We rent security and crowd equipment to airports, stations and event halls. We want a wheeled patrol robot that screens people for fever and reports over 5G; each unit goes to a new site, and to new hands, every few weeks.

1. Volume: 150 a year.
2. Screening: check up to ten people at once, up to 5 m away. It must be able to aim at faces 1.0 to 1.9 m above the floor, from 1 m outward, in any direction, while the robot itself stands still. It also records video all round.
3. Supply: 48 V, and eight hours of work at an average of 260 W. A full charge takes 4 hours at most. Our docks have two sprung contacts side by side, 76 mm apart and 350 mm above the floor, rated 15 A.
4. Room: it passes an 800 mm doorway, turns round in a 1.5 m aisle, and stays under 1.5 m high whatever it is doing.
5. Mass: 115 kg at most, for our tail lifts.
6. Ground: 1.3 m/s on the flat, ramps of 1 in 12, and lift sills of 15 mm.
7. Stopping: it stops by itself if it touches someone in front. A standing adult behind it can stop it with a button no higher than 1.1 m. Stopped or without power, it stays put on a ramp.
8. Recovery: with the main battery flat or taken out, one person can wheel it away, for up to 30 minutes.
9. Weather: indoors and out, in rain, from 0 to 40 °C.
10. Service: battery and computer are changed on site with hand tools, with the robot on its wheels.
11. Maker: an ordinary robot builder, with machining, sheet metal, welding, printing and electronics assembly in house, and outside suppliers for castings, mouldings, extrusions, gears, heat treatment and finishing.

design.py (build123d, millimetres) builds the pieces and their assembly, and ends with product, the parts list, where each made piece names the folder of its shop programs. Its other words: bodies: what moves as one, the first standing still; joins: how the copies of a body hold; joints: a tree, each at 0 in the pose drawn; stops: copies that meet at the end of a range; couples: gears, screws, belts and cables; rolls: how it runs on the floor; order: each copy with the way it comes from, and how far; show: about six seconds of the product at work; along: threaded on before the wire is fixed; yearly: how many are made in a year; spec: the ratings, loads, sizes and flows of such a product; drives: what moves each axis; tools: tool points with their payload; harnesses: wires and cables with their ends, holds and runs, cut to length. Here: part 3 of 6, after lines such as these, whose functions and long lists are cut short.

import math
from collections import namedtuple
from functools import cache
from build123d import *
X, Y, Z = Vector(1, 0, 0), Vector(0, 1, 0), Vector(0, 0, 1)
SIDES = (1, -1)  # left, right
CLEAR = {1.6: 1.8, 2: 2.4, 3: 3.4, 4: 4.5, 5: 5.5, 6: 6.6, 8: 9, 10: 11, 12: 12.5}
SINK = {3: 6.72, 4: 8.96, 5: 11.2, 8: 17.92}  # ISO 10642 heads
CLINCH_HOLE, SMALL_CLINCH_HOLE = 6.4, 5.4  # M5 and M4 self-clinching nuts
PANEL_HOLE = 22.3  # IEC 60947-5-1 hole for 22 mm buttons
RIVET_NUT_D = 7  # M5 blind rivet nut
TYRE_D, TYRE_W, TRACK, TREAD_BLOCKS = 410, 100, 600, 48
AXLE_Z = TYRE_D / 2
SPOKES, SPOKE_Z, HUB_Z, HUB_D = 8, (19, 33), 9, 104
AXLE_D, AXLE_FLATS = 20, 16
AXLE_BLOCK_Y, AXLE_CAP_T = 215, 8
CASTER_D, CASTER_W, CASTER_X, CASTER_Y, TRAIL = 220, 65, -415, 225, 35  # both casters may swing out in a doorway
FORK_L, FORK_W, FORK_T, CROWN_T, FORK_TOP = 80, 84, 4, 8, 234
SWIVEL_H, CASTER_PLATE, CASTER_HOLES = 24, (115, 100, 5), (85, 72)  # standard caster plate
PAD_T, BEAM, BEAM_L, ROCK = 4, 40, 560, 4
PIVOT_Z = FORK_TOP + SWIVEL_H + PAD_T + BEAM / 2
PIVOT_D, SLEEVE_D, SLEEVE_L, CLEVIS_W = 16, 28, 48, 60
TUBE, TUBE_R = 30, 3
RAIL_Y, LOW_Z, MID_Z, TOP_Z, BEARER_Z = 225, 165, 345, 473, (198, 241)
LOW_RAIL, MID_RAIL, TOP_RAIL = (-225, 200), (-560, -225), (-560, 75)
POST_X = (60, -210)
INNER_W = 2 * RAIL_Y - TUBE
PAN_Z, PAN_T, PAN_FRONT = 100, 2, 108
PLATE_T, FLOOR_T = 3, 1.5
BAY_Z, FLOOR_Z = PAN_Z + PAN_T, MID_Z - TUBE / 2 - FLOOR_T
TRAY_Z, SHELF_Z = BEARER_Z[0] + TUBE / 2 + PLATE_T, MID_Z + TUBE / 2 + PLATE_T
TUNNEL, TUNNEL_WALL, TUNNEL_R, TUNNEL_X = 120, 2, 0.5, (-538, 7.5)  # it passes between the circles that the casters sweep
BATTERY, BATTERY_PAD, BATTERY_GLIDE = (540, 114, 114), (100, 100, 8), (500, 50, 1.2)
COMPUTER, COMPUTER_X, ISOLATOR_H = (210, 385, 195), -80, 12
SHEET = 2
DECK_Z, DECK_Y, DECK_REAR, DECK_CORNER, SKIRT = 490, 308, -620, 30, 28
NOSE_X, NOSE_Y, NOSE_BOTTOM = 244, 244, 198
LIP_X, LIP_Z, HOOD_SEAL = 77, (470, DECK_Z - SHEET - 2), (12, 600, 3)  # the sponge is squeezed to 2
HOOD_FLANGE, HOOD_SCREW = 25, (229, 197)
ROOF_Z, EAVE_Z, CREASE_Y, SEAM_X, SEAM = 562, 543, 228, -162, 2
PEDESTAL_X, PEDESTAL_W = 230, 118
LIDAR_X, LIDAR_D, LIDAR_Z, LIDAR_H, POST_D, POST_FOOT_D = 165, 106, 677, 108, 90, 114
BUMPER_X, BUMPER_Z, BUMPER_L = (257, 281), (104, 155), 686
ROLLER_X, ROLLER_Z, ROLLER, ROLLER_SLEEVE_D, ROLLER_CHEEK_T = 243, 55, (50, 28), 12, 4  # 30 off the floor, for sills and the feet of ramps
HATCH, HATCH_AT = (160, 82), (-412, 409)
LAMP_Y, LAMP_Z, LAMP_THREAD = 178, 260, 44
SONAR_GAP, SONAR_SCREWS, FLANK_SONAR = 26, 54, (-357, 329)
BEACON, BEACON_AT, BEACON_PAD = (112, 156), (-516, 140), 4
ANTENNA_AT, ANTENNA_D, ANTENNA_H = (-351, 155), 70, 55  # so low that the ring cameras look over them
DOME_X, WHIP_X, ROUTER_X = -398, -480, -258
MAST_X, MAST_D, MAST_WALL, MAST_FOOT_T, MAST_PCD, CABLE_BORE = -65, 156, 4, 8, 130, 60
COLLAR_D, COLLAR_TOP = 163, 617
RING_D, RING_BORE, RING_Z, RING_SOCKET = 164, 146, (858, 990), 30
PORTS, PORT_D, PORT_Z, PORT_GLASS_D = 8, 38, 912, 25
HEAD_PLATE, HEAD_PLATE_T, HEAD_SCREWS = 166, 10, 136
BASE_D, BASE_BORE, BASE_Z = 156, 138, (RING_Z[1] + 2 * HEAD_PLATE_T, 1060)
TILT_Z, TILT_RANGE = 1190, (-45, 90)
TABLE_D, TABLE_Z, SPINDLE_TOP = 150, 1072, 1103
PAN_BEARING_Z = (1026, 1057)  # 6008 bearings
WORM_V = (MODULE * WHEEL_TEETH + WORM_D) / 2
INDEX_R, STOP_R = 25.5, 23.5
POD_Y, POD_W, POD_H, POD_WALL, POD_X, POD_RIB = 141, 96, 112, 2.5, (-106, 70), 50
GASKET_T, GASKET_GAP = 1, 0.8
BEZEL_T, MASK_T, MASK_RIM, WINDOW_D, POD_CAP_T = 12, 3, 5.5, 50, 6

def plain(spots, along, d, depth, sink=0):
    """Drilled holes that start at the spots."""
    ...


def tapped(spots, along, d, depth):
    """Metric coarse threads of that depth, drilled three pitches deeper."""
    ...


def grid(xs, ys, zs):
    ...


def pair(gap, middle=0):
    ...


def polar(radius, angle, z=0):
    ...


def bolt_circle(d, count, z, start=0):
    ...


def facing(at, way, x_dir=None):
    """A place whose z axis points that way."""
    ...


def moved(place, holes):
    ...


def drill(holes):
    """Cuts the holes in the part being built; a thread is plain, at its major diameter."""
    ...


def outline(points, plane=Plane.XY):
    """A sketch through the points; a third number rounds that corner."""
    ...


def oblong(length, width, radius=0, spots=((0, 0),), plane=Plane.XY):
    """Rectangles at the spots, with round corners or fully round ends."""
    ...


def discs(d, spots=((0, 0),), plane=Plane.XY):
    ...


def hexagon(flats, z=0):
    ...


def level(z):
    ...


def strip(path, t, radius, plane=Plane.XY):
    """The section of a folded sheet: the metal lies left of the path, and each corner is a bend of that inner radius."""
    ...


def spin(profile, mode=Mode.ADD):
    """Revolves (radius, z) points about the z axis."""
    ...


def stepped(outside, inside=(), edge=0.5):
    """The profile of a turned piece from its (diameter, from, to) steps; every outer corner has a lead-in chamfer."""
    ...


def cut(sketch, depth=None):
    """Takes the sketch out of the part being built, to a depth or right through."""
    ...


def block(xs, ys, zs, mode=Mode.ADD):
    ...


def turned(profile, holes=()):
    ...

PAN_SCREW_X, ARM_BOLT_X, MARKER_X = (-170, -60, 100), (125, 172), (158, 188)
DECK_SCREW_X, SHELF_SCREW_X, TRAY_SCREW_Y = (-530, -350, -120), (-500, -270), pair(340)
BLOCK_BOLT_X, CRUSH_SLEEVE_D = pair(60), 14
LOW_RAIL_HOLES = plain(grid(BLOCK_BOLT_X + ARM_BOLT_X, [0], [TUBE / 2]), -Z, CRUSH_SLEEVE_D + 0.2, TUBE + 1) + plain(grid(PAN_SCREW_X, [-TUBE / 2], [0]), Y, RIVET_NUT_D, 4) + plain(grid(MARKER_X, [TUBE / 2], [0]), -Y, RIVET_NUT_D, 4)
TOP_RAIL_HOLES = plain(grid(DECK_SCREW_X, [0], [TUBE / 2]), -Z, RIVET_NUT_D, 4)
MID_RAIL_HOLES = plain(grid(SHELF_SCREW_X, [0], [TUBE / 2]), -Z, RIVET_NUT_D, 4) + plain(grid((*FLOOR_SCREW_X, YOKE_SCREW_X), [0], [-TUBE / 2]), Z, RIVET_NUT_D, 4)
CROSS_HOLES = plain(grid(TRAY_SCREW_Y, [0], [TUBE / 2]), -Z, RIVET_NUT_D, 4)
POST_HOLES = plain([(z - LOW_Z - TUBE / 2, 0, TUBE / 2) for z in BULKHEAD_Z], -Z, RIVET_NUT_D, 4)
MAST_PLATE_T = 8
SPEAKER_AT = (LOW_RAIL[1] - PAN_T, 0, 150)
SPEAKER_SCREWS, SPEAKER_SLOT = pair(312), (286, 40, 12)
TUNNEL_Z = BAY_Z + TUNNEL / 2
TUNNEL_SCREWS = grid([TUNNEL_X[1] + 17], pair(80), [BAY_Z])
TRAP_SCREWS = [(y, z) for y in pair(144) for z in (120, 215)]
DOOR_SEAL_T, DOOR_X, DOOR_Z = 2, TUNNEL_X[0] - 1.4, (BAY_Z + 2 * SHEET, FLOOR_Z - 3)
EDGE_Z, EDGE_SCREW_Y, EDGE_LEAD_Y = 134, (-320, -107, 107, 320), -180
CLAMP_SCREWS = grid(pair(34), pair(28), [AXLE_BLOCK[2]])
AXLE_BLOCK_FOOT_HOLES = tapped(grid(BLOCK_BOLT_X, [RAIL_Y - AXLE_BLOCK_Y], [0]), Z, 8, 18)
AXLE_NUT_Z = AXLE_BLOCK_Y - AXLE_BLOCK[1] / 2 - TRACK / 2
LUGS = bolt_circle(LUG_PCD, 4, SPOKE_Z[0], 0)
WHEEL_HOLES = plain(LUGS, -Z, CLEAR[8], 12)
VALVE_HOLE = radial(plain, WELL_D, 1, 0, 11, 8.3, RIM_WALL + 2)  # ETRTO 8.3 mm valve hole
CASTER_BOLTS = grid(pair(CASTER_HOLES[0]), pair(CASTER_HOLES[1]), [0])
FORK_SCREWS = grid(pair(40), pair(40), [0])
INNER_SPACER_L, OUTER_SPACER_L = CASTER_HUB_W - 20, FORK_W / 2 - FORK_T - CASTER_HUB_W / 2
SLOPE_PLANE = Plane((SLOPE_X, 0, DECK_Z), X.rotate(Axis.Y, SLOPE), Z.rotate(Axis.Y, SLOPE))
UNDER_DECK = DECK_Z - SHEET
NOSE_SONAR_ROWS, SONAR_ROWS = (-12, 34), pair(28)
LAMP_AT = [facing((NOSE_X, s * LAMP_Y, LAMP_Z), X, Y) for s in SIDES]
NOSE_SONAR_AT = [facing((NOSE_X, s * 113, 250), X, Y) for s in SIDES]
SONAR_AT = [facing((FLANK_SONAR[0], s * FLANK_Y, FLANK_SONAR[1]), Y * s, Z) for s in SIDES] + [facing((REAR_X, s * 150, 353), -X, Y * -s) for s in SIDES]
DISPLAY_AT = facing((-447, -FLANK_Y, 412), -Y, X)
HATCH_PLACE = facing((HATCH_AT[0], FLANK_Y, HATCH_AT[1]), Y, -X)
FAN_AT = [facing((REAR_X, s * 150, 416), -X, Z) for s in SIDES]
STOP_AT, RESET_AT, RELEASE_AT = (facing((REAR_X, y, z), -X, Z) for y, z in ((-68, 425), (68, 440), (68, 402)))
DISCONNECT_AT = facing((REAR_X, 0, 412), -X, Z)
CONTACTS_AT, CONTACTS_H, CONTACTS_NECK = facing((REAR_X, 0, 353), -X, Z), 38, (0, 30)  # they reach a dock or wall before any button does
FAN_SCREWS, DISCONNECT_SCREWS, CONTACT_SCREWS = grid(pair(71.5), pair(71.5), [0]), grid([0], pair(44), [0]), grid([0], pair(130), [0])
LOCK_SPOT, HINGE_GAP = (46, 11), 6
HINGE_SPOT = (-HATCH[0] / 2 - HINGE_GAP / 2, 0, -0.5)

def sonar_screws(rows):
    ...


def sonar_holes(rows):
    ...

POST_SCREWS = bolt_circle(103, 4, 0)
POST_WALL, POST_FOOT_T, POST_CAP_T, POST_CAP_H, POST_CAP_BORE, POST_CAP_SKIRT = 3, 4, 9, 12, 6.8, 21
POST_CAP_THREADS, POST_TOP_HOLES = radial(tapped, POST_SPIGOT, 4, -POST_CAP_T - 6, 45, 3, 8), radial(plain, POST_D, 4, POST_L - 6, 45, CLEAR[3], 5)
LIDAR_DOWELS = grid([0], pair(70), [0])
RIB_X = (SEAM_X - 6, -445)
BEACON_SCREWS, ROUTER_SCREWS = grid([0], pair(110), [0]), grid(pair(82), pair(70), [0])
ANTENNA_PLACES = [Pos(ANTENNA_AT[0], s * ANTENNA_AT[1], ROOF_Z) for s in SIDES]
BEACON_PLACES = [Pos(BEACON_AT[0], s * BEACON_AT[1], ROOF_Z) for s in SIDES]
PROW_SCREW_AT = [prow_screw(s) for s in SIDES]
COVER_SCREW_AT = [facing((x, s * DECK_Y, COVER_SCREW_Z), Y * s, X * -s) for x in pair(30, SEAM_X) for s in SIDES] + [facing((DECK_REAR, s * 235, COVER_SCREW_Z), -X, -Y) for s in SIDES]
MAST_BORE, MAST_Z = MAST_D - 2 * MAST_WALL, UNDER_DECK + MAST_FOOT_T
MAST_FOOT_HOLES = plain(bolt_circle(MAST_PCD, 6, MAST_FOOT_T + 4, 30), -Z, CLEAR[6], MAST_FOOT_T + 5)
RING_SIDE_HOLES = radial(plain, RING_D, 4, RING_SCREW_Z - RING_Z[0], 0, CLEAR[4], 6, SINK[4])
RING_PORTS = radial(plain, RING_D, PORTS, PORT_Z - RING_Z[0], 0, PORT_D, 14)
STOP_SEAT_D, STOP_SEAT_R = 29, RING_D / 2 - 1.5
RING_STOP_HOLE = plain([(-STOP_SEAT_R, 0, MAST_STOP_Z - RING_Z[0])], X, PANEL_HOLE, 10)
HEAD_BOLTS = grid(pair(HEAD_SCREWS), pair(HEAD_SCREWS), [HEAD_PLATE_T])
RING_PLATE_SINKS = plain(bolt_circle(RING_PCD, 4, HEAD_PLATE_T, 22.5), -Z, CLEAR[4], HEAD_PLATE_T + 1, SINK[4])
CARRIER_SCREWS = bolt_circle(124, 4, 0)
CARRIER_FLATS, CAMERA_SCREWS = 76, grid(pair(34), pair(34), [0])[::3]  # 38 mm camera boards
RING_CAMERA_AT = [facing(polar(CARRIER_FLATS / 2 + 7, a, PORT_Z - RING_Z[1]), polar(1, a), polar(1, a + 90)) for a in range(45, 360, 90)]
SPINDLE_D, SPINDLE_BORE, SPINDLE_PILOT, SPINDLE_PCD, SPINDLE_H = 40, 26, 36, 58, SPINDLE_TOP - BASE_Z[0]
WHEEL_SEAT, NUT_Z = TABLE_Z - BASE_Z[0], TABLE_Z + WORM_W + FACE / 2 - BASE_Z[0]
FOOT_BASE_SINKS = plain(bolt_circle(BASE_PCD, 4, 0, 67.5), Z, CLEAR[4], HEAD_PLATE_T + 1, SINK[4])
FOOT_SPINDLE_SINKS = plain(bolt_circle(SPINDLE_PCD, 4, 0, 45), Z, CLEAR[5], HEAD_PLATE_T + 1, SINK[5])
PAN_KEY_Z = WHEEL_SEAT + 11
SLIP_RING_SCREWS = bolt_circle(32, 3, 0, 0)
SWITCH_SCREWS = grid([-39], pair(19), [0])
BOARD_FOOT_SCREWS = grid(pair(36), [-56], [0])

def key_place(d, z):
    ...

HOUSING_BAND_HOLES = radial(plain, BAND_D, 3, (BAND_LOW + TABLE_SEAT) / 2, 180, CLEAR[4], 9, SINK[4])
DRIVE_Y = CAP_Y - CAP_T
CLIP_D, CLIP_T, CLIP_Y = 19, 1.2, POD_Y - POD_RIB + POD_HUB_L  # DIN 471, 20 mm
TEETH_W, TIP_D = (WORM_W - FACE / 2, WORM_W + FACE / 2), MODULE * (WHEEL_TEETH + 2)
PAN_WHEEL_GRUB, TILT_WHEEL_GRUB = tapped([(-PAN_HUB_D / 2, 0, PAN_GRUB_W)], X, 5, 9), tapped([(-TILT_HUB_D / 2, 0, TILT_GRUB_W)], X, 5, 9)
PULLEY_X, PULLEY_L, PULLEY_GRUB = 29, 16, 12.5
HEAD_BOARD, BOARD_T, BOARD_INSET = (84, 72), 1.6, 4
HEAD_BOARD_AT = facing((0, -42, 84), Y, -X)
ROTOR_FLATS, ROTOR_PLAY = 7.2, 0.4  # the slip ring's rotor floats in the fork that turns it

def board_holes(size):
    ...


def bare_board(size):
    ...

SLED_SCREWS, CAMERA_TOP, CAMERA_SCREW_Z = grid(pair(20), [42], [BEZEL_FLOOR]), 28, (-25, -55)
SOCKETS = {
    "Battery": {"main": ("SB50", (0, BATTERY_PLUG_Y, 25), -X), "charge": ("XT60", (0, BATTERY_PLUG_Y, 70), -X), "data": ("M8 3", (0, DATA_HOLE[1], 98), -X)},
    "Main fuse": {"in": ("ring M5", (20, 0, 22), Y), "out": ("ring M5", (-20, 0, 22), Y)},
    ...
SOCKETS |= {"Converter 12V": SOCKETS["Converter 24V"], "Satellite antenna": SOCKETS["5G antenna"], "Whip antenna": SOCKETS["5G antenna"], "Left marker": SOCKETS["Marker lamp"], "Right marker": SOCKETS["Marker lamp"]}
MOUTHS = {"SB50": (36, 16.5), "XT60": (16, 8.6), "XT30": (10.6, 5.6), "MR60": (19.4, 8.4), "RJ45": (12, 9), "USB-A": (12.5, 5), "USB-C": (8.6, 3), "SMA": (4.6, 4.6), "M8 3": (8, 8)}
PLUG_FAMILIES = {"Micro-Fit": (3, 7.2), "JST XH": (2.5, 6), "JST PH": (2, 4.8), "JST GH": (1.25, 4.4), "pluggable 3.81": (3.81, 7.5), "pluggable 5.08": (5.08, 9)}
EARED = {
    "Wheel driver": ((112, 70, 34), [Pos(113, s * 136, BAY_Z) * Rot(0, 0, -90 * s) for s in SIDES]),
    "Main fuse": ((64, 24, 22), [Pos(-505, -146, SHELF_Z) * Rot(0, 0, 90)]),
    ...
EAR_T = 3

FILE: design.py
BASE_BOARD, BASE_BOARD_AT, STANDOFF = (160, 100), Pos(-318, -145, SHELF_Z + 8), 8
ISOLATORS = grid(pair(188, COMPUTER_X), pair(310), [TRAY_Z])
TRAY_SCREWS, TRAY_W = [(x, y, z + TUBE / 2 + PLATE_T) for x, z in zip(POST_X, BEARER_Z) for y in TRAY_SCREW_Y], 356
TRAY_HOLES = plain([(x, y, z - PLATE_T) for x, y, z in ISOLATORS], Z, CLEAR[4], PLATE_T + 1, SINK[4]) + plain(TRAY_SCREWS, -Z, CLEAR[5], PLATE_T + 1)
CHARGE_PANEL_AT = facing((HATCH_AT[0], 240, 405), Y, -X)
CHARGE_PANEL_SCREWS = grid(pair(60, HATCH_AT[0]), [203], [SHELF_Z])


def ear_spots(name):
    return grid(pair(EARED[name][0][0] + 12), [0], [0])


def unit_screws(z):
    """The screws of the units that stand on the plate whose top lies at z."""
    return [(place * Pos(spot)).position for name, (_, places) in EARED.items() for place in places if place.position.Z == z for spot in ear_spots(name)]


SHELF_HOLES = tapped(unit_screws(SHELF_Z) + CHARGE_PANEL_SCREWS, -Z, 4, 6) + moved(Pos(0, 0, -STANDOFF) * BASE_BOARD_AT, tapped(board_holes(BASE_BOARD), -Z, 3, 6))


def sockets(name):
    """Sinks a unit's sockets into it, and stands its studs on it."""
    for kind, at, out in SOCKETS[name].values():
        family, _, pins = kind.rpartition(" ")
        if family == "ring":
            extrude(discs(int(pins[1:]), [at], level(at[2])), math.copysign(9, at[2]))
        elif kind != "lead":
            size = MOUTHS.get(kind) or (PLUG_FAMILIES[family][0] * int(pins.split("x")[-1]) + 2, PLUG_FAMILIES[family][1])
            cut(oblong(*size, plane=Plane(at, Y if out.X else X, out)), -3)


def make_unit(name, fins=0):
    (length, width, height), _ = EARED[name]
    with BuildPart() as unit:
        extrude(oblong(length, width, 4), height)
        extrude(oblong(length + 24, min(width, 30), 4), EAR_T)
        cut(discs(CLEAR[4], ear_spots(name)))
        if fins:
            cut(oblong(length + 2, 3, spots=[(0, s * (13 + 6 * k)) for s in SIDES for k in range(fins)], plane=level(height)), -10)
        sockets(name)
    return unit.part


def make_computer_tray():
    """Open at the back round the battery tunnel; unscrewed, it slides out forward with the computer."""
    back, step, front, under = POST_X[1] - 12, POST_X[1] + TUBE / 2 + 4, POST_X[0] + TUBE / 2, TRAY_Z - PLATE_T
    ledge = BEARER_Z[1] + TUBE / 2
    with BuildPart() as tray:
        extrude(strip([(back, ledge), (step, ledge), (step, under), (front, under)], PLATE_T, PLATE_T, Plane.XZ), TRAY_W / 2, both=True)
        cut(oblong(400, 230, 20, [(TUNNEL_X[1] + 20 - 200, 0)]))
        drill(TRAY_HOLES)
    return tray.part


def make_shelf():
    back, front, wide = MID_RAIL[0] + TUBE + 3, MID_RAIL[1] - 3, RAIL_Y + TUBE / 2
    with BuildPart() as shelf:
        extrude(oblong(front - back, 2 * wide, 6, [((front + back) / 2, 0)], level(SHELF_Z)), -PLATE_T)
        cut(discs(CLEAR[5], grid(SHELF_SCREW_X, pair(2 * RAIL_Y), [0])))
        drill(SHELF_HOLES)
    return shelf.part


def make_charge_panel():
    foot = SHELF_Z - CHARGE_PANEL_AT.position.Z
    with BuildPart() as panel:
        extrude(strip([(24, 0), (foot, 0), (foot, -46)], SHEET, SHEET, Plane.YZ), 45, both=True)
        cut(discs(PANEL_HOLE))
        cut(discs(CLEAR[4], [(x, -37) for x in pair(60)], Plane.XZ))
    return panel.part


def make_battery():
    """About the foot of its rear face, which has the sockets and a bow handle."""
    with BuildPart() as battery:
        Box(*BATTERY, align=(Align.MIN, Align.CENTER, Align.MIN))
        fillet(battery.edges().filter_by(Axis.X), 5)
        chamfer(battery.edges().group_by(Axis.X)[-1], 3)
        extrude(strip([(0, 108), (-40, 108), (-40, 6), (0, 6)], 7, 6, Plane.XZ.offset(-24)), 7, both=True)
        sockets("Battery")
    return battery.part


def make_computer():
    """A finned industrial computer beside its graphics module, with a foot in each corner niche."""
    length, width, height = COMPUTER
    feet = [(x - COMPUTER_X, y) for x, y, _ in ISOLATORS]
    with BuildPart() as computer:
        extrude(oblong(length, width, 6), height)
        cut(oblong(24, 24, spots=feet, plane=level(EAR_T)), height)
        cut(discs(CLEAR[4], feet))
        cut(oblong(length + 2, 5, spots=[(0, y) for y in range(-130, 131, 10)], plane=level(height)), -8)
        cut(discs(90, [(0, 90)], Plane.XZ.offset(width / 2)), -3)
        sockets("Computer")
    return computer.part


def make_base_board():
    return bare_board(BASE_BOARD)


def make_isolator():
    return turned(stepped([(18, 0, ISOLATOR_H), (4, ISOLATOR_H, ISOLATOR_H + 10)], edge=0), tapped([(0, 0, 0)], Z, 4, 6))


def cased(name, size, top, holes=(), middle=(0, 0)):
    """Adds a case that hangs under z = top, with its threads and sockets."""
    extrude(oblong(*size[:2], 3, [middle], level(top)), -size[2])
    sockets(name)
    if holes:
        drill(holes)


STRIP_SCREWS = grid([0], pair(30), [2])
STRIP_SINKS = plain(STRIP_SCREWS, -Z, CLEAR[3], 3, SINK[3])
behind_panel = lambda spots, d, depth=8: tapped([(x, y, -SHEET) for x, y, _ in spots], -Z, d, depth)
UNIT_THREADS = {
    "Router": tapped(ROUTER_SCREWS, -Z, 4, 9),
    "Speaker": tapped(grid(SPEAKER_SCREWS, [0], [0]), -Z, 4, 10),
    "Sonar": behind_panel(sonar_screws(SONAR_ROWS), 3),
    "Nose sonar": behind_panel(sonar_screws(NOSE_SONAR_ROWS), 3),
    "Fan": behind_panel(FAN_SCREWS, 4, 10),
    "Disconnect": behind_panel(DISCONNECT_SCREWS, 4),
    "Charge contacts": tapped(CONTACT_SCREWS, Z, 4, 8) + tapped([(0, y + dy, CONTACTS_H) for y in pair(76) for _, dy, _ in STRIP_SCREWS], -Z, 3, 7),
    "Beacon base": tapped(BEACON_SCREWS, Z, 4, 8),
    "Safety edge": tapped(grid([0], EDGE_SCREW_Y, [0]), X, 5, 10),
    "Motor shell": tapped([(p.X, p.Y, HUB_Z) for p in LUGS], -Z, 8, 14),
    "Swivel ring": tapped(FORK_SCREWS, Z, 8, 11),
    "Zoom camera": tapped(grid([0], [CAMERA_TOP], CAMERA_SCREW_Z), -Y, 3, 6),
    "Thermal core": tapped(grid([0], [CAMERA_TOP], CAMERA_SCREW_Z), -Y, 3, 6),
    "Wiper motor": tapped(grid(pair(22), [0], [0]), -Z, 3, 9),
    "Stepper": tapped(grid(pair(31), pair(31), [0]), -Z, 3, 5),
    "Motor pulley": tapped([(6.5, 0, PULLEY_GRUB)], -X, 3, 4),
    "Worm pulley": tapped([(6.5, 0, PULLEY_GRUB)], -X, 3, 3.5),
}


def make_router():
    with BuildPart() as router:
        cased("Router", (100, 86, 28), 0, UNIT_THREADS["Router"])
    return router.part


def make_speaker():
    with BuildPart() as speaker:
        cased("Speaker", (328, 54, 45), 0, UNIT_THREADS["Speaker"])
        with BuildSketch():
            with GridLocations(14, 0, 17, 1):
                SlotOverall(52, 4, rotation=-38)
        extrude(amount=-2, mode=Mode.SUBTRACT)
    return speaker.part


def make_sonar(name, rows):
    eyes = [(x, 0) for x in pair(SONAR_GAP)]
    with BuildPart() as sonar:
        cased(name, (64, abs(rows[0] - rows[1]) + 10, 18), -SHEET, UNIT_THREADS[name], (0, sum(rows) / 2))
        extrude(discs(20.5, eyes, level(-SHEET)), 5.5)
        cut(discs(15, eyes, level(3.5)), -1)
    return sonar.part


def make_sonar_plate():
    with BuildPart() as plate:
        extrude(oblong(64, 58, 3, [(0, sum(NOSE_SONAR_ROWS) / 2)]), SHEET)
        for holes in sonar_holes(NOSE_SONAR_ROWS):
            cut(holes)
    return plate.part


def make_head_lamp():
    with BuildPart() as lamp:
        spin([(0, -24), (LAMP_THREAD / 2, -24), (LAMP_THREAD / 2, 0), (31, 0), (31, 3), (29, 5), (27, 5), (26, 3), (0, 3)])
        with Locations(*bolt_circle(29, 4, 3, 20)):
            Cone(3, 10, 9, align=(Align.CENTER, Align.CENTER, Align.MAX), mode=Mode.SUBTRACT)
        sockets("Head lamp")
    return lamp.part

def make_marker(side):
    """The red lamp ahead of each drive wheel."""
    with BuildPart() as lamp:
        extrude(outline([(-side * x, y, 4) for x, y in ((-10, -76), (64, -72), (69, -16), (15, 58), (-10, 58))]), 5)
        cut(discs(CLEAR[5], [(side * (MARKER_X[0] - x), 0) for x in MARKER_X]))
        cut(discs(10.5, [(side * (MARKER_X[0] - x), 0) for x in MARKER_X], level(2.5)), 3)
        sockets("Marker lamp")
    return lamp.part


def make_beacon_pad():
    with BuildPart() as pad:
        extrude(oblong(BEACON[0] + 2, BEACON[1] + 2, 21), BEACON_PAD)
        cut(oblong(BEACON[0] - 16, BEACON[1] - 16, 12))
    return pad.part


def make_beacon_base():
    with BuildPart() as base:
        loft([oblong(*BEACON, 20, plane=level(BEACON_PAD)), oblong(BEACON[0] - 10, BEACON[1] - 10, 17, plane=level(15))])
        extrude(oblong(BEACON[0] - 16, BEACON[1] - 16, 12), BEACON_PAD)
        extrude(discs(16), -6)
        drill(UNIT_THREADS["Beacon base"])
        sockets("Beacon base")
    return base.part


def make_beacon_lens():
    with BuildPart() as lens:
        extrude(oblong(BEACON[0] - 16, BEACON[1] - 16, 15, plane=level(15)), 19)
        fillet(lens.edges().group_by(Axis.Z)[-1], 9)
        cut(oblong(70, 2, spots=[(0, y) for y in range(-50, 51, 10)], plane=level(33)), 1)
        cut(oblong(BEACON[0] - 24, BEACON[1] - 24, 12, plane=level(15)), 13)
    return lens.part


def make_fan():
    with BuildPart() as fan:
        cased("Fan", (80, 80, 25), -SHEET, UNIT_THREADS["Fan"])
        spin(stepped([(75, -28, 0)], [(32, -28, 0)], 0), Mode.SUBTRACT)
        with PolarLocations(26.5, 7):
            with Locations(Location((0, 0, -14), (50, 0, 0))):
                Box(24, 20, 1.2)
    return fan.part


def make_display():
    with BuildPart() as display:
        cased("Display", (70, 38, 20), 0)
        extrude(oblong(76, 44, 2), 2.5)
        cut(oblong(64, 32, plane=level(2)), 1)
    return display.part


def make_panel_device(name, d, length, head):
    """A round device with a threaded neck; head is its outline in front of the panel."""
    with BuildPart() as device:
        spin([(0, -length), (d / 2, -length), (d / 2, 0), *head, (0, head[-1][1])])
        sockets(name)
    return device.part


def make_stop_button():
    return make_panel_device("Stop button", 22, 40, [(15, 0), (15, 8), (10, 10), (10, 16), (20, 16), (20, 28, 7), (6, 29)])


def make_mast_stop_button():
    return make_panel_device("Mast stop button", 22, 22, [(14, 0), (14, 4), (9, 5), (9, 10), (15, 10), (15, 18, 5), (5, 19)])


def make_release_switch():
    with BuildPart() as switch:
        add(make_panel_device("Release switch", 22, 30, [(14, 0), (14, 4), (10, 6), (10, 12)]))
        cut(oblong(8, 1.6, plane=level(12)), -8)
    return switch.part


def make_5g_antenna():
    return make_panel_device("5G antenna", 16, 12, [(ANTENNA_D / 2, 0), (ANTENNA_D / 2, ANTENNA_H, 8)])


def make_whip_antenna():
    return make_panel_device("Whip antenna", 16, 12, [(14, 0), (14, 6), (4, 22), (1.5, 30), (1.5, 64), (3.5, 66), (3.5, 82), (1.5, 84), (1.5, 132), (2.5, 133), (2.5, 142)])


def make_satellite_antenna():
    with BuildPart() as dome:
        extrude(oblong(76, 128, 14), 34)
        fillet(dome.edges().group_by(Axis.Z)[-1], 8)
        extrude(discs(16), -12)
        sockets("Satellite antenna")
    return dome.part


def make_disconnect():
    with BuildPart() as switch:
        cased("Disconnect", (46, 56, 30), -SHEET, UNIT_THREADS["Disconnect"])
        extrude(discs(32, plane=level(-SHEET)), 9)
        extrude(oblong(30, 9, 3), 22)
    return switch.part


def make_contact_block():
    with BuildPart() as contacts:
        extrude(oblong(40, 150, 5), CONTACTS_H)
        cased("Charge contacts", (18, 50, 10), 0, UNIT_THREADS["Charge contacts"], CONTACTS_NECK)
    return contacts.part


def make_contact_strip():
    with BuildPart() as contact:
        extrude(oblong(26, 54, 3), 2)
        drill(STRIP_SINKS)
    return contact.part


LIDAR_WINDOW, LIDAR_TOP_D = (15, 70), 82


def make_lidar():
    with BuildPart() as lidar:
        spin(stepped([(LIDAR_D, 0, LIDAR_WINDOW[0])], edge=1))
        extrude(oblong(22, 14, 5, [(-LIDAR_D / 2 - 7, 0)], level(2)), 11)
        cut(discs(6.35), 9)
        cut(discs(4, LIDAR_DOWELS), 6)
    return lidar.part


def make_lidar_window():
    return turned(stepped([(LIDAR_D - 1, *LIDAR_WINDOW), (LIDAR_TOP_D, LIDAR_WINDOW[1], LIDAR_H - 1)], edge=0))


def make_lidar_cap():
    inner, outer = LIDAR_TOP_D / 2, LIDAR_D / 2 + 1
    return turned([(inner, LIDAR_WINDOW[1]), (outer, LIDAR_WINDOW[1]), (outer, LIDAR_H, 5), (inner, LIDAR_H)])


def make_ring_camera():
    with BuildPart() as camera:
        extrude(oblong(38, 38, 1), BOARD_T)
        extrude(oblong(18, 18, 1), 12)
        spin([(0, 12), (7, 12), (7, 22), (8, 22), (8, 27), (6, 27), (0, 26)])
        cut(discs(2.4, CAMERA_SCREWS))
        cased("Ring camera", (16, 7, 4), 0)
    return camera.part


def make_pod_camera(name, width, lens):
    with BuildPart() as camera:
        cased(name, (width, 2 * CAMERA_TOP, 82), -14, UNIT_THREADS[name])
        spin([(0, -14), (lens / 2, -14), (lens / 2, 7), (lens / 2 - 3, 7), (lens / 2 - 8, 3), (0, 5)])
    return camera.part


def make_wiper_motor():
    with BuildPart() as motor:
        cased("Wiper motor", (30, 12, 28), 0, UNIT_THREADS["Wiper motor"])
        cut(discs(4.1), -10)
    return motor.part


def make_wiper_shaft():
    with BuildPart() as shaft:
        spin(stepped([(4, -9.95, BEZEL_T + 7)], edge=0))
        block((1.5, 3), pair(6), (BEZEL_T + 1, BEZEL_T + 8), Mode.SUBTRACT)
    return shaft.part


def make_wiper():
    with BuildPart() as wiper:
        extrude(discs(11, plane=level(BEZEL_T + 1)), 7)
        extrude(outline([(0, -4), (58, -2), (58, 2), (0, 4)], level(BEZEL_T + 5)), 2)
        add(make_wiper_shaft(), mode=Mode.SUBTRACT)
    return wiper.part


def make_wiper_blade():
    with BuildPart() as blade:
        block((16, 62), pair(1.6), (BEZEL_T - 0.3, BEZEL_T + 5))  # its lip is pressed 0.3 on the window
    return blade.part


def make_stepper():
    with BuildPart() as motor:
        extrude(oblong(42, 42), -45)
        chamfer(motor.edges().filter_by(Axis.Z), 4)
        extrude(discs(22), 2)
        spin(stepped([(5.1, -32.1, -27.1), (22.4, -27.1, -6.9), (5.1, -6.9, 3)], edge=0), Mode.SUBTRACT)
        drill(UNIT_THREADS["Stepper"])
        sockets("Stepper")
    return motor.part


def make_home_switch():
    """A light barrier astride the worm wheel's rim, which sees the index hole."""
    with BuildPart() as switch:
        extrude(oblong(8, 26, 2, [(-39, 0)]), 3)
        block((-43, -INDEX_R + 1), pair(9), (11, 30))
        block((-43, -34), pair(9), (0, 11))
        block((-34, 0), pair(10), (TEETH_W[0] - 1, TEETH_W[1] + 3), Mode.SUBTRACT)
        cut(discs(CLEAR[3], SWITCH_SCREWS))
        sockets("Home switch")
    return switch.part


def make_slip_ring():
    with BuildPart() as ring:
        spin(stepped([(22, -42, 0), (41, 0, 2.5)], edge=0))
        cut(discs(9.1, plane=level(-30)), 40)
        cut(discs(CLEAR[3], SLIP_RING_SCREWS))
    return ring.part


def make_slip_ring_rotor():
    with BuildPart() as rotor:
        extrude(discs(9, plane=level(13)), -42.95)
        cut(oblong(2, 10, spots=[(x, 0) for x in pair(ROTOR_FLATS + 2)], plane=level(5)), 10)
    return rotor.part


# ---------------------------------------------------------------- standard parts
CAP_HEADS = {3: 5.5, 4: 7, 5: 8.5, 6: 10, 6.35: 9.5, 8: 13}
BUTTON_HEADS = {3: 5.7, 4: 7.6, 5: 9.5, 8: 14}
SPANNER = {4: 7, 8: 13, 10: 16, 12: 18, 16: 20, 20: 30, 22: 27, 44: 52}


@cache
def make_screw(head, d, length):
    r = d / 2
    with BuildPart() as screw:
        shank = [(0, -length), (0.8 * r, -length), (r, 0.2 * r - length)]
        if head == "hex":
            spin(shank + [(r, 0), (0, 0)])
            extrude(hexagon(SPANNER[d]), 0.63 * d)
        else:
            if head == "cap":
                top = [(r, 0), (CAP_HEADS[d] / 2, 0), (CAP_HEADS[d] / 2, d)]
            elif head == "button":
                top = [(r, 0), *[(f * BUTTON_HEADS[d] / 2, h * d) for f, h in ((1, 0), (1, 0.1), (0.8, 0.35), (0.45, 0.55))]]
            elif head == "sunk":
                top = [(r, r - SINK[d] / 2), (SINK[d] / 2, 0)]
            else:
                top = [(r, 0)]
            spin(shank + top + [(0, top[-1][1])])
            cut(hexagon(d * (0.75 if head == "cap" else 0.5), top[-1][1]), -0.45 * d)
    return screw.part


@cache
def make_nut(d, height):
    with BuildPart() as nut:
        extrude(hexagon(SPANNER[d]), height)
        cut(discs(d))
    return nut.part


@cache
def make_lock_nut(d):
    height, top = {4: (3.2, 5), 8: (6.8, 9.2), 10: (8.4, 11.4), 12: (10.8, 14.4)}[d]
    with BuildPart() as nut:
        extrude(hexagon(SPANNER[d]), height)
        spin([(0, height), (0.47 * SPANNER[d], height), (0.4 * SPANNER[d], top), (0, top)])
        cut(discs(d))
    return nut.part


def make_tapping_screw(d, length):
    head = 0.95 * d
    return turned([(0, -length), (0.1 * d, -length), (d / 2, 0.8 * d - length), (d / 2, 0), (head, 0), (head, 0.48 * d), (0.65 * head, 0.83 * d), (0, 0.83 * d)])


@cache
def make_rivet_nut():
    return turned(stepped([(RIVET_NUT_D, -11, 0)], [(5, -11, 0)], 0))


@cache
def make_clinch_nut(d=5):
    hole, collar = {4: (SMALL_CLINCH_HOLE, 7.9), 5: (CLINCH_HOLE, 8.7)}[d]
    return turned(stepped([(hole, -0.9, 0), (collar, 0, 2)], [(d, -0.9, 2)], 0))


def make_standoff():
    with BuildPart() as standoff:
        extrude(hexagon(5.5), STANDOFF)
        extrude(discs(3), -5)
        cut(discs(3, plane=level(STANDOFF)), -6)
    return standoff.part


@cache
def make_race(bore, outside, width, outer):
    split = bore + 0.32 * (outside - bore)
    return turned(stepped([(outside if outer else split, 0, width)], [(split + 0.06 if outer else bore, 0, width)], 0.3 if width < 8 else 0.6))


def make_lip_seal(bore, outside):
    r, out = bore / 2, outside / 2
    return turned([(out, 0), (out, 7), (out - 2, 7), (out - 2, 2), (r + 3, 2), (r + 2.5, 6), (r, 4.5), (r + 1.5, 0)])


def make_o_ring(bore, cord):
    with BuildPart() as ring:
        Torus((bore + cord) / 2, cord / 2)
    return ring.part


def make_circlip():
    with BuildPart() as clip:
        extrude(discs(23.4, [(0, -0.4)]), CLIP_T)
        extrude(discs(4.4, [(x, 11.3) for x in pair(6.4)]), CLIP_T)
        cut(discs(CLIP_D))
        cut(discs(2, [(x, 11.5) for x in pair(6.4)]))
        cut(oblong(2.4, 10, spots=[(0, 11)]))
    return clip.part


MOUNT_H = 4.5


def make_tie_mount():
    with BuildPart() as mount:
        extrude(oblong(19, 19, 2), 1.5)
        extrude(oblong(10, 8, 1), MOUNT_H)
        block(pair(5), pair(10), (1.5, 3.2), Mode.SUBTRACT)
    return mount.part


def make_grommet(hole, bore, wall):
    return turned(stepped([(hole + 3, -wall - 1.5, -wall), (hole, -wall, 0), (hole + 4, 0, 1.5)], [(bore, -wall - 1.5, 1.5)]))


def make_disc(d, t):
    return turned(stepped([(d, 0, t)], edge=0))


# ---------------------------------------------------------------- where every copy stands; left before right
AT = {}
HERE, FLIP, ACROSS, UPRIGHT = Location(), Rot(180, 0, 0), Rot(0, 0, 90), Rot(0, -90, 0)
PIVOT = Pos(CASTER_X, 0, PIVOT_Z)
DRIVES = [Pos(MAST_X, 0, TABLE_Z) * ACROSS, facing((MAST_X, DRIVE_Y, TILT_Z), -Y, X)]
POD_FRONTS = [facing((MAST_X + POD_X[1] + GASKET_GAP, s * POD_Y, TILT_Z), X, Y) for s in SIDES]

LANE_Z = {1: (422,), -1: (400, 444)}
HOOD_PLUG_X = 62
# Self-adhesive tie mounts: the piece that each sticks on, and its place, x along the bundle.
TIE_MOUNTS = {
    **{f"nose {s}": ("Hood", facing((NOSE_X - SHEET, s * 140, 325), -X, Y)) for s in (-1, 0, 1)},
    "slope": ("Hood", SLOPE_PLANE.location * Pos(120, 85, -SHEET) * FLIP * ACROSS),
    **{f"{name} plug": ("Deck", facing((HOOD_PLUG_X, y, UNDER_DECK), -Z, Y)) for name, y in (("lidar", 60), ("nose", -105))},
    **{f"deck {name} {k}": ("Deck", facing((x, y, DECK_Z), Z, X)) for name, y in (("lidar", -105), ("nose", -140)) for k, x in enumerate((-50, -135))},
    **{f"pan {s}": ("Belly pan", facing((SPEAKER_AT[0], s * 145, 196), -X, Y)) for s in (-1, 0, 1)},
    **{f"bay {k}": ("Belly pan", facing((x, y, BAY_Z), Z, X)) for k, (x, y) in enumerate(((-120, -160), (0, -100)))},
    "speaker": ("Speaker", facing((SPEAKER_AT[0] - 45, 0, 136), -X, Y)),
    **{f"tail {s}": ("Tail floor", facing((-538, s * 120, FLOOR_Z + FLOOR_T), Z, Y)) for s in (-1, 0, 1)},
    "tail": ("Shelf", facing((-455, -222, SHELF_Z), Z, X)), "charge": ("Shelf", facing((-500, 178, SHELF_Z), Z, X)),
    **{f"shelf {k}": ("Shelf", facing((-362, y, SHELF_Z), Z, Y)) for k, y in enumerate((-75, 70, 180))},
    "switch": ("Ethernet switch", facing((-470, -30, SHELF_Z + 44), Z, Y)), "link": ("Ethernet switch", facing((-426, -15, SHELF_Z + 44), Z, Y)),
    **{name: ("Mast plate", facing((-135, y, UNDER_DECK - MAST_PLATE_T), -Z, X)) for name, y in (("ring", 16), ("head", -16), ("stop", 46))},
    **{f"post {n} {z}": (f"Post-{n}", facing((POST_X[n > 2], s * INNER_W / 2, z), Y * -s, X)) for n, s in enumerate(SIDES * 2, 1) for z in LANE_Z[s]},
    **{f"drop {name}": (f"Post-{n}", facing((POST_X[n > 2] + TUBE / 2, y, z), X, Z)) for name, n, y, z in (("coils", 1, 222, 300), ("bus", 2, -220, 335), ("edge", 2, -231, 290), ("power", 4, -225, 330))},
    **{f"rail {k}": ("Top rail-2", facing((x, -INNER_W / 2, TOP_Z - 2), Y, X)) for k, x in enumerate((-235, -350, -470))},
    "left rail": ("Top rail-1", facing((-350, INNER_W / 2, TOP_Z - 2), -Y, X)),
    "edge": ("Belly pan", facing((LOW_RAIL[1], EDGE_LEAD_Y - 10, 196), X, Y)),
    "tower": ("Camera carrier", Pos(MAST_X, 0, PORT_Z - 79) * facing(polar(CARRIER_FLATS / 2 - 3, 135), polar(-1, 135), Z)),
    **{f"hub {s}": ("Cross member-1", facing((POST_X[0], s * 131, BEARER_Z[0] - TUBE / 2), -Z, X)) for s in SIDES},
    **{f"bearer {k}": ("Cross member-1", facing((POST_X[0] + TUBE / 2, y, BEARER_Z[0] + 2), X, Y)) for k, y in enumerate((175, 75, 5, -110))},
    **{name: ("Rear cover", facing((-478, y, ROOF_Z - SHEET), -Z, Y)) for name, y in (("roof right", -110), ("roof left", 90))},
}


def on_mast(z):
    return Pos(MAST_X, 0, z)


def on(name, spots=((0, 0),), z=0, turn=HERE):
    """Places at these spots of every copy of a piece."""
    return [place * Pos(*tuple(spot)[:2], z) * turn for place in AT[name] for spot in spots]


def seats(name, holes, lift=0):
    """Places of screws in these holes of every copy of a piece."""
    return [place * facing(h.at - h.along * lift, -h.along) for place in AT[name] for h in holes]


def every(*names):
    """The copies of these pieces; a name with a number is that one copy."""
    return [copy for name in names for copy in ([f"{name}-{k + 1}" for k in range(len(AT[name]))] if name in AT else [name])]


def half(k, *names):
    """The first (0) or second (1) half of the copies of these pieces."""
    return [copy for name in names for copy in every(name)[k * len(AT[name]) // 2:(k + 1) * len(AT[name]) // 2]]


def frame_of(copy):
    name, _, number = copy.rpartition("-")
    return Plane(AT[name][int(number) - 1])


def placed(name, piece):
    return [place * piece for place in AT[name]]


# frame
AT["Lower rail"] = [Pos(0, RAIL_Y, LOW_Z), Pos(0, -RAIL_Y, LOW_Z) * FLIP]
AT["Crush sleeve"] = [Pos(x, s * RAIL_Y, LOW_Z - TUBE / 2 - drop) for drop, xs in ((0, BLOCK_BOLT_X + ARM_BOLT_X), (TUBE, ARM_BOLT_X)) for s in SIDES for x in xs]
AT["Post"] = [Pos(x, s * RAIL_Y, LOW_Z + TUBE / 2) * UPRIGHT for x in POST_X for s in SIDES]
AT["Cross member"] = [Pos(x, 0, z) * ACROSS for x, z in zip(POST_X, BEARER_Z)] + [Pos(CASTER_X, 0, MID_Z) * ACROSS * FLIP]
AT["Middle rail"] = [Pos(0, s * RAIL_Y, MID_Z) for s in SIDES]
AT["Rear post"] = [Pos(MID_RAIL[0] + TUBE / 2, s * RAIL_Y, MID_Z + TUBE / 2) * UPRIGHT for s in SIDES]
AT["Top rail"] = [Pos(0, s * RAIL_Y, TOP_Z) for s in SIDES]
AT["Mast plate"] = [on_mast(UNDER_DECK)]
AT["Clevis cheek"] = [PIVOT, PIVOT * Rot(0, 0, 180)]
AT["Pan insert"] = seats("Lower rail", LOW_RAIL_HOLES[4:7])
AT["Marker insert"] = seats("Lower rail", LOW_RAIL_HOLES[7:])
AT["Deck insert"] = seats("Top rail", TOP_RAIL_HOLES)
AT["Shelf insert"] = seats("Middle rail", MID_RAIL_HOLES[:2])
AT["Floor insert"] = seats("Middle rail", MID_RAIL_HOLES[2:])
AT["Tray insert"] = seats("Cross member", CROSS_HOLES)[:4]
AT["Bulkhead insert"] = seats("Post", POST_HOLES)[4:]
AT["Belly pan"] = [HERE]
AT["Unit nut"] = [Pos(p - Z * PAN_T) * FLIP for p in unit_screws(BAY_Z)]
AT["Trap nut"] = [facing((TUNNEL_X[0] + PLATE_T, y, z), X) for y, z in TRAP_SCREWS]
AT["Trap screw"] = [facing((DOOR_X - SHEET, y, z), -X) for y, z in TRAP_SCREWS]
AT["Pan screw"] = on("Pan insert", z=PAN_T)
AT["Bulkhead"] = [Pos(MID_RAIL[1], 0, 0)]
AT["Bulkhead screw"] = on("Bulkhead insert", z=SHEET)
AT["Tail floor"] = [HERE]
AT["Floor seal"] = [HERE]
AT["Floor screw"] = seats("Middle rail", MID_RAIL_HOLES[2:-1], FLOOR_T)
AT["Battery tunnel"] = [Pos(0, 0, TUNNEL_Z)]
AT["Tunnel end"] = [HERE]
AT["Tunnel yoke"] = [HERE]
AT["Yoke screw"] = seats("Middle rail", MID_RAIL_HOLES[-1:], FLOOR_T + PLATE_T)
AT["Tunnel nut"] = [Pos(x, y, PAN_Z) * FLIP for x, y, _ in TUNNEL_SCREWS]
AT["Tunnel screw"] = [Pos(x, y, z + PLATE_T) for x, y, z in TUNNEL_SCREWS]
AT["Battery pad"] = [facing((TUNNEL_X[1], 0, TUNNEL_Z), -X, Y)]
AT["Battery door"] = [HERE]
AT["Door seal"] = [HERE]

# bumper
AT["Bumper arm"] = [Pos(0, s * RAIL_Y, LOW_Z - TUBE) for s in SIDES]
AT["Bumper carrier"] = [HERE]
AT["Safety edge"] = [Pos(BUMPER_X[1], 0, EDGE_Z)]
AT["Edge screw"] = seats("Safety edge", UNIT_THREADS["Safety edge"], SHEET)
AT["Arm bolt"] = [Pos(x, s * RAIL_Y, LOW_Z - 1.5 * TUBE) * FLIP for s in SIDES for x in ARM_BOLT_X]
AT["Arm nut"] = [Pos(x, s * RAIL_Y, LOW_Z + TUBE / 2) for s in SIDES for x in ARM_BOLT_X]
AT["Roller cheek"] = [Pos(ROLLER_X, y, ROLLER_Z) for s in SIDES for y in pair(TUBE + ROLLER_CHEEK_T, s * RAIL_Y)]
AT["Roller sleeve"] = [facing((ROLLER_X, s * (RAIL_Y - TUBE / 2), ROLLER_Z), Y * s, X) for s in SIDES]
AT["Tip roller"] = on("Roller sleeve", z=(TUBE - ROLLER[1]) / 2)
AT["Roller bolt"] = on("Roller sleeve", z=TUBE + ROLLER_CHEEK_T)
AT["Roller nut"] = on("Roller sleeve", z=-ROLLER_CHEEK_T, turn=FLIP)

# drive wheels
AT["Axle block"] = [Pos(0, s * AXLE_BLOCK_Y, LOW_Z + TUBE / 2) * Rot(0, 0, 90 - 90 * s) for s in SIDES]
AT["Block bolt"] = seats("Axle block", AXLE_BLOCK_FOOT_HOLES, TUBE)
AT["Axle cap"] = [Pos(0, s * AXLE_BLOCK_Y, AXLE_Z + AXLE_FLATS / 2) for s in SIDES]
AT["Clamp screw"] = on("Axle cap", CLAMP_SCREWS, AXLE_CAP_T)
AT["Motor stator"] = [facing((0, s * TRACK / 2, AXLE_Z), Y * s, X) for s in SIDES]
AT["Motor shell"] = on("Motor stator")
AT["Axle nut"] = on("Motor stator", z=AXLE_NUT_Z, turn=FLIP)
AT["Wheel"] = on("Motor stator")
AT["Tyre"] = on("Wheel")
AT["Tyre valve"] = [p * facing(h.at, -h.along, Z) for p in AT["Wheel"] for h in VALVE_HOLE]
AT["Valve nut"] = on("Tyre valve")
AT["Wheel bolt"] = seats("Wheel", WHEEL_HOLES)
AT["Hub cap"] = on("Wheel", z=SPOKE_Z[1])

# casters
AT["Caster beam"] = [PIVOT * ACROSS]
AT["Pivot sleeve"] = [PIVOT * UPRIGHT]
AT["Caster pad"] = [Pos(CASTER_X, s * CASTER_Y, FORK_TOP + SWIVEL_H) for s in SIDES]
AT["Pivot bush"] = [PIVOT * facing(X * s * SLEEVE_L / 2, X * s) for s in SIDES]
AT["Pivot pin"] = [PIVOT * facing(X * CLEVIS_W / 2, -X)]
AT["Pivot nut"] = on("Pivot pin", z=CLEVIS_W + 2.5)
AT["Pivot washer"] = on("Pivot pin", z=CLEVIS_W)
AT["Stop insert"] = [Pos(CASTER_X, y, MID_Z - TUBE / 2) * FLIP for y in TRAY_SCREW_Y]
AT["Beam stop"] = on("Stop insert")
AT["Swivel plate"] = on("Caster pad", z=-SWIVEL_H)
AT["Swivel ring"] = on("Swivel plate")
AT["Caster bolt"] = on("Caster pad", CASTER_BOLTS, PAD_T)
AT["Caster nut"] = on("Caster pad", CASTER_BOLTS, -CASTER_PLATE[2], FLIP)
AT["Fork crown"] = on("Swivel ring")
AT["Fork leg"] = on("Fork crown", [(0, y) for y in pair(FORK_W - FORK_T)])
AT["Fork screw"] = on("Fork crown", FORK_SCREWS, -CROWN_T, FLIP)
AT["Caster rim"] = [facing((CASTER_X - TRAIL, s * CASTER_Y, CASTER_D / 2), Y * s, X) for s in SIDES]
AT["Caster tyre"] = on("Caster rim")
AT["Caster outer race"] = [p * turn * Pos(0, 0, INNER_SPACER_L / 2) for p in AT["Caster rim"] for turn in (HERE, FLIP)]
AT["Caster inner race"] = on("Caster outer race")
AT["Inner spacer"] = on("Caster rim", z=-INNER_SPACER_L / 2)
AT["Outer spacer"] = on("Caster inner race", z=10)
AT["Caster axle"] = on("Caster rim", z=FORK_W / 2)
AT["Caster axle nut"] = on("Caster rim", z=-FORK_W / 2, turn=FLIP)

# supply and electronics
AT["Battery"] = [Pos(TUNNEL_X[0], 0, TUNNEL_Z - BATTERY[2] / 2)]
AT["Battery glide"] = [facing(Vector(TUNNEL_X[0] + BATTERY[0] / 2, 0, TUNNEL_Z) + side * BATTERY[1] / 2, side, X) for side in (Y, Z, -Y, -Z)]
AT["Speaker"] = [facing(SPEAKER_AT, X, Y)]
AT["Speaker screw"] = seats("Speaker", UNIT_THREADS["Speaker"], PAN_T)
AT["Computer tray"] = [HERE]
AT["Tray screw"] = on("Tray insert", z=PLATE_T)
AT["Shelf"] = [HERE]
AT["Shelf screw"] = on("Shelf insert", z=PLATE_T)
AT["Wheel driver"] = EARED["Wheel driver"][1]
AT["Main fuse"] = EARED["Main fuse"][1]
AT["Breaker block"] = EARED["Breaker block"][1]
AT["Contactor"] = EARED["Contactor"][1]
AT["Converter 24V"] = EARED["Converter 24V"][1]
AT["Converter 12V"] = EARED["Converter 12V"][1]
AT["Fuse block"] = EARED["Fuse block"][1]
AT["Standby battery"] = EARED["Standby battery"][1]
AT["Safety relay"] = EARED["Safety relay"][1]
AT["Ethernet switch"] = EARED["Ethernet switch"][1]
AT["Bay unit screw"] = [Pos(p + Z * EAR_T) for p in unit_screws(BAY_Z)]
AT["Shelf unit screw"] = [Pos(p + Z * EAR_T) for p in unit_screws(SHELF_Z)] + [Pos(x, y, z + SHEET) for x, y, z in CHARGE_PANEL_SCREWS]
AT["Isolator"] = [Pos(p) for p in ISOLATORS]
AT["Isolator screw"] = on("Isolator", z=-PLATE_T, turn=FLIP)
AT["Computer"] = [Pos(COMPUTER_X, 0, TRAY_Z + ISOLATOR_H)]
AT["Computer nut"] = on("Isolator", z=ISOLATOR_H + EAR_T)
AT["Base board"] = [BASE_BOARD_AT]
AT["Standoff"] = on("Base board", board_holes(BASE_BOARD), -STANDOFF)
AT["Board screw"] = on("Standoff", z=STANDOFF + BOARD_T)
AT["Charge panel"] = [CHARGE_PANEL_AT]
AT["Charge socket"] = on("Charge panel")
AT["Reset button"] = [RESET_AT]
AT["Socket nut"] = on("Charge socket", z=-SHEET, turn=FLIP)
AT["Reset nut"] = on("Reset button", z=-SHEET, turn=FLIP)

# body shell
AT["Deck"] = [HERE]
AT["Left panel"] = [HERE]
AT["Right panel"] = [HERE]
AT["Rear panel"] = [HERE]
AT["Hood"] = [HERE]
AT["Hood lip"] = [HERE]
AT["Hood seal"] = [Pos(LIP_X + 1 + HOOD_SEAL[0] / 2, 0, LIP_Z[1])]
AT["Hood bracket"] = [Pos(HOOD_SCREW[0], s * HOOD_SCREW[1], NOSE_BOTTOM + SHEET) * Rot(0, 0, 90 - 90 * s) for s in SIDES]
AT["Hood nut"] = on("Hood bracket", z=PLATE_T)
AT["Hood screw"] = on("Hood bracket", z=-SHEET, turn=FLIP)
AT["Pedestal"] = [Pos(LIDAR_X, 0, DECK_Z)]
AT["Pedestal cheek"] = on("Pedestal", [(0, y) for y in pair(PEDESTAL_W - SHEET)])
AT["Pedestal nut"] = on("Pedestal", POST_SCREWS, -SHEET, FLIP)
AT["Cover bracket"] = COVER_SCREW_AT
AT["Prow bracket"] = PROW_SCREW_AT
AT["Cover nut"] = [p * Pos(0, 0, -2 * SHEET) * FLIP for p in COVER_SCREW_AT + PROW_SCREW_AT]
AT["Deck screw"] = on("Deck insert", z=SHEET)
AT["Hatch"] = [HATCH_PLACE]
AT["Hatch stop"] = on("Hatch", [(HATCH[0] / 2 + 4, 0)], -SHEET)
AT["Rain dam"] = [HERE]
AT["Fixed leaf"] = [HATCH_PLACE * Pos(HINGE_SPOT)]
AT["Hatch leaf"] = on("Fixed leaf")
AT["Lock body"] = on("Hatch", [LOCK_SPOT])
AT["Lock barrel"] = on("Lock body")
AT["Lock cam"] = on("Lock body")
AT["Cam screw"] = on("Lock cam", z=-14.1, turn=FLIP)
AT["Lock nut"] = on("Lock body", z=-SHEET, turn=FLIP)
AT["Head lamp"] = LAMP_AT
AT["Lamp nut"] = on("Head lamp", z=-SHEET, turn=FLIP)
AT["Nose sonar"] = NOSE_SONAR_AT
AT["Sonar plate"] = NOSE_SONAR_AT
AT["Nose sonar screw"] = seats("Nose sonar", UNIT_THREADS["Nose sonar"], 2 * SHEET)
AT["Sonar"] = SONAR_AT
AT["Sonar screw"] = seats("Sonar", UNIT_THREADS["Sonar"], SHEET)
AT["Display"] = [DISPLAY_AT]
AT["Fan"] = FAN_AT
AT["Fan screw"] = seats("Fan", UNIT_THREADS["Fan"], SHEET)
AT["Stop button"] = [STOP_AT]
AT["Stop nut"] = on("Stop button", z=-SHEET, turn=FLIP)
AT["Release switch"] = [RELEASE_AT]
AT["Release nut"] = on("Release switch", z=-SHEET, turn=FLIP)
AT["Disconnect"] = [DISCONNECT_AT]
AT["Disconnect screw"] = seats("Disconnect", UNIT_THREADS["Disconnect"], SHEET)
AT["Charge contacts"] = [CONTACTS_AT]
AT["Contact strip"] = on("Charge contacts", [(0, y) for y in pair(76)], CONTACTS_H)
AT["Contact screw"] = seats("Charge contacts", UNIT_THREADS["Charge contacts"][:2], SHEET)
AT["Strip screw"] = seats("Contact strip", STRIP_SINKS)
AT["Left marker"] = [facing((MARKER_X[0], RAIL_Y + TUBE / 2, LOW_Z), Y, -X)]
AT["Right marker"] = [facing((MARKER_X[0], -RAIL_Y - TUBE / 2, LOW_Z), -Y, X)]
AT["Marker screw"] = on("Marker insert", z=2.5)

# lidar
AT["Post foot"] = on("Pedestal")
AT["Lidar post"] = on("Post foot", z=POST_FOOT_T)
AT["Post cap"] = [Pos(LIDAR_X, 0, LIDAR_Z)]
AT["Post screw"] = on("Post foot", POST_SCREWS, POST_FOOT_T)
AT["Post cap screw"] = seats("Lidar post", POST_TOP_HOLES)
AT["Lidar dowel"] = on("Post cap", LIDAR_DOWELS, -8)
AT["Lidar"] = on("Post cap")
AT["Lidar window"] = on("Lidar")
AT["Lidar cap"] = on("Lidar")
AT["Lidar screw"] = on("Post cap", z=-POST_CAP_H, turn=FLIP)

# top covers
AT["Front cover"] = [HERE]
AT["Prow"] = [HERE]
AT["Rear cover"] = [HERE]
AT["Cover back"] = [HERE]
AT["Roof rib"] = [Pos(x, 0, 0) for x in RIB_X]
AT["Collar"] = [on_mast(ROOF_Z)]
AT["Cover screw"] = PROW_SCREW_AT + COVER_SCREW_AT
AT["Beacon base"] = BEACON_PLACES
AT["Beacon pad"] = BEACON_PLACES
AT["Red lens"] = BEACON_PLACES[:1]
AT["Blue lens"] = BEACON_PLACES[1:]
AT["Beacon screw"] = seats("Beacon base", UNIT_THREADS["Beacon base"], SHEET)
AT["5G antenna"] = ANTENNA_PLACES
AT["Satellite antenna"] = [Pos(DOME_X, 0, ROOF_Z)]
AT["Whip antenna"] = [Pos(WHIP_X, 0, ROOF_Z)]
AT["Antenna doubler"] = on("5G antenna", z=-SHEET - PLATE_T)
AT["Antenna nut"] = on("Antenna doubler", turn=FLIP) + on("Satellite antenna", z=-SHEET, turn=FLIP) + on("Whip antenna", z=-SHEET, turn=FLIP)
AT["Router"] = [Pos(ROUTER_X, 0, ROOF_Z - SHEET)]
AT["Router screw"] = seats("Router", UNIT_THREADS["Router"], SHEET)

# mast
AT["Mast foot"] = [on_mast(UNDER_DECK)]
AT["Mast tube"] = [on_mast(MAST_Z)]
AT["Mast screw"] = seats("Mast foot", MAST_FOOT_HOLES)
AT["Mast seal"] = [on_mast(COLLAR_TOP), on_mast(DECK_Z)]

AT["Ring housing"] = [on_mast(RING_Z[0])]
AT["Ring screw"] = seats("Ring housing", RING_SIDE_HOLES)
AT["Port bezel"] = seats("Ring housing", RING_PORTS, -1.5)
AT["Port glass"] = on("Port bezel", z=-3)
AT["Mast stop button"] = [facing(RING_STOP_HOLE[0].at + (MAST_X, 0, RING_Z[0]), -X, Z)]
AT["Mast stop nut"] = on("Mast stop button", z=math.sqrt(RING_BORE**2 - SPANNER[22]**2) / 2 - STOP_SEAT_R, turn=FLIP)
AT["Ring plate"] = [on_mast(RING_Z[1])]
AT["Ring plate screw"] = seats("Ring plate", RING_PLATE_SINKS)
AT["Camera carrier"] = on("Ring plate")
AT["Carrier screw"] = on("Camera carrier", CARRIER_SCREWS, -4, FLIP)
AT["Ring camera"] = [on_mast(RING_Z[1]) * p for p in RING_CAMERA_AT]
AT["Ring camera screw"] = on("Ring camera", CAMERA_SCREWS, BOARD_T)

# pan axis
AT["Head foot"] = on("Ring plate", z=HEAD_PLATE_T)
AT["Head washer"] = on("Head foot", HEAD_BOLTS, HEAD_PLATE_T)
AT["Head bolt"] = on("Head washer", z=1.6)
AT["Pan base"] = [on_mast(BASE_Z[0])]
AT["Base screw"] = seats("Head foot", FOOT_BASE_SINKS)
AT["Pan seal"] = [on_mast(BASE_Z[1]) * FLIP]
AT["Pan spindle"] = on("Pan base", turn=Rot(0, 0, -90))
AT["Spindle screw"] = seats("Head foot", FOOT_SPINDLE_SINKS)
AT["Pan inner race"] = [on_mast(z) for z in PAN_BEARING_Z]
AT["Pan outer race"] = on("Pan inner race")
AT["Pan spacer"] = [on_mast(PAN_BEARING_Z[0] + 15)]
AT["Turntable"] = DRIVES[:1]
AT["Pan key"] = [AT["Pan spindle"][0] * key_place(SPINDLE_D, PAN_KEY_Z)]
AT["Pan wheel"] = DRIVES[:1]
AT["Pan wheel screw"] = seats("Pan wheel", PAN_WHEEL_GRUB, -1)
AT["Pan nut"] = on("Pan spindle", z=NUT_Z)
AT["Slip ring"] = on("Pan spindle", z=SPINDLE_H)
AT["Slip ring rotor"] = [on_mast(SPINDLE_TOP) * ACROSS]
AT["Slip ring screw"] = on("Slip ring", SLIP_RING_SCREWS, 2.5)
AT["Board carrier"] = DRIVES[:1]
AT["Board carrier screw"] = on("Board carrier", BOARD_FOOT_SCREWS, 4)
AT["Head board"] = [DRIVES[0] * HEAD_BOARD_AT]
AT["Head board screw"] = on("Head board", board_holes(HEAD_BOARD), BOARD_T)
AT["Centre housing"] = [on_mast(TILT_Z)]
AT["Band screw"] = seats("Centre housing", HOUSING_BAND_HOLES)

# worm drives: pan, then tilt
AT["Motor block"] = DRIVES
AT["Worm block"] = [p * Pos(0, 2 * WORM_V) * Rot(0, 0, 180) for p in DRIVES]
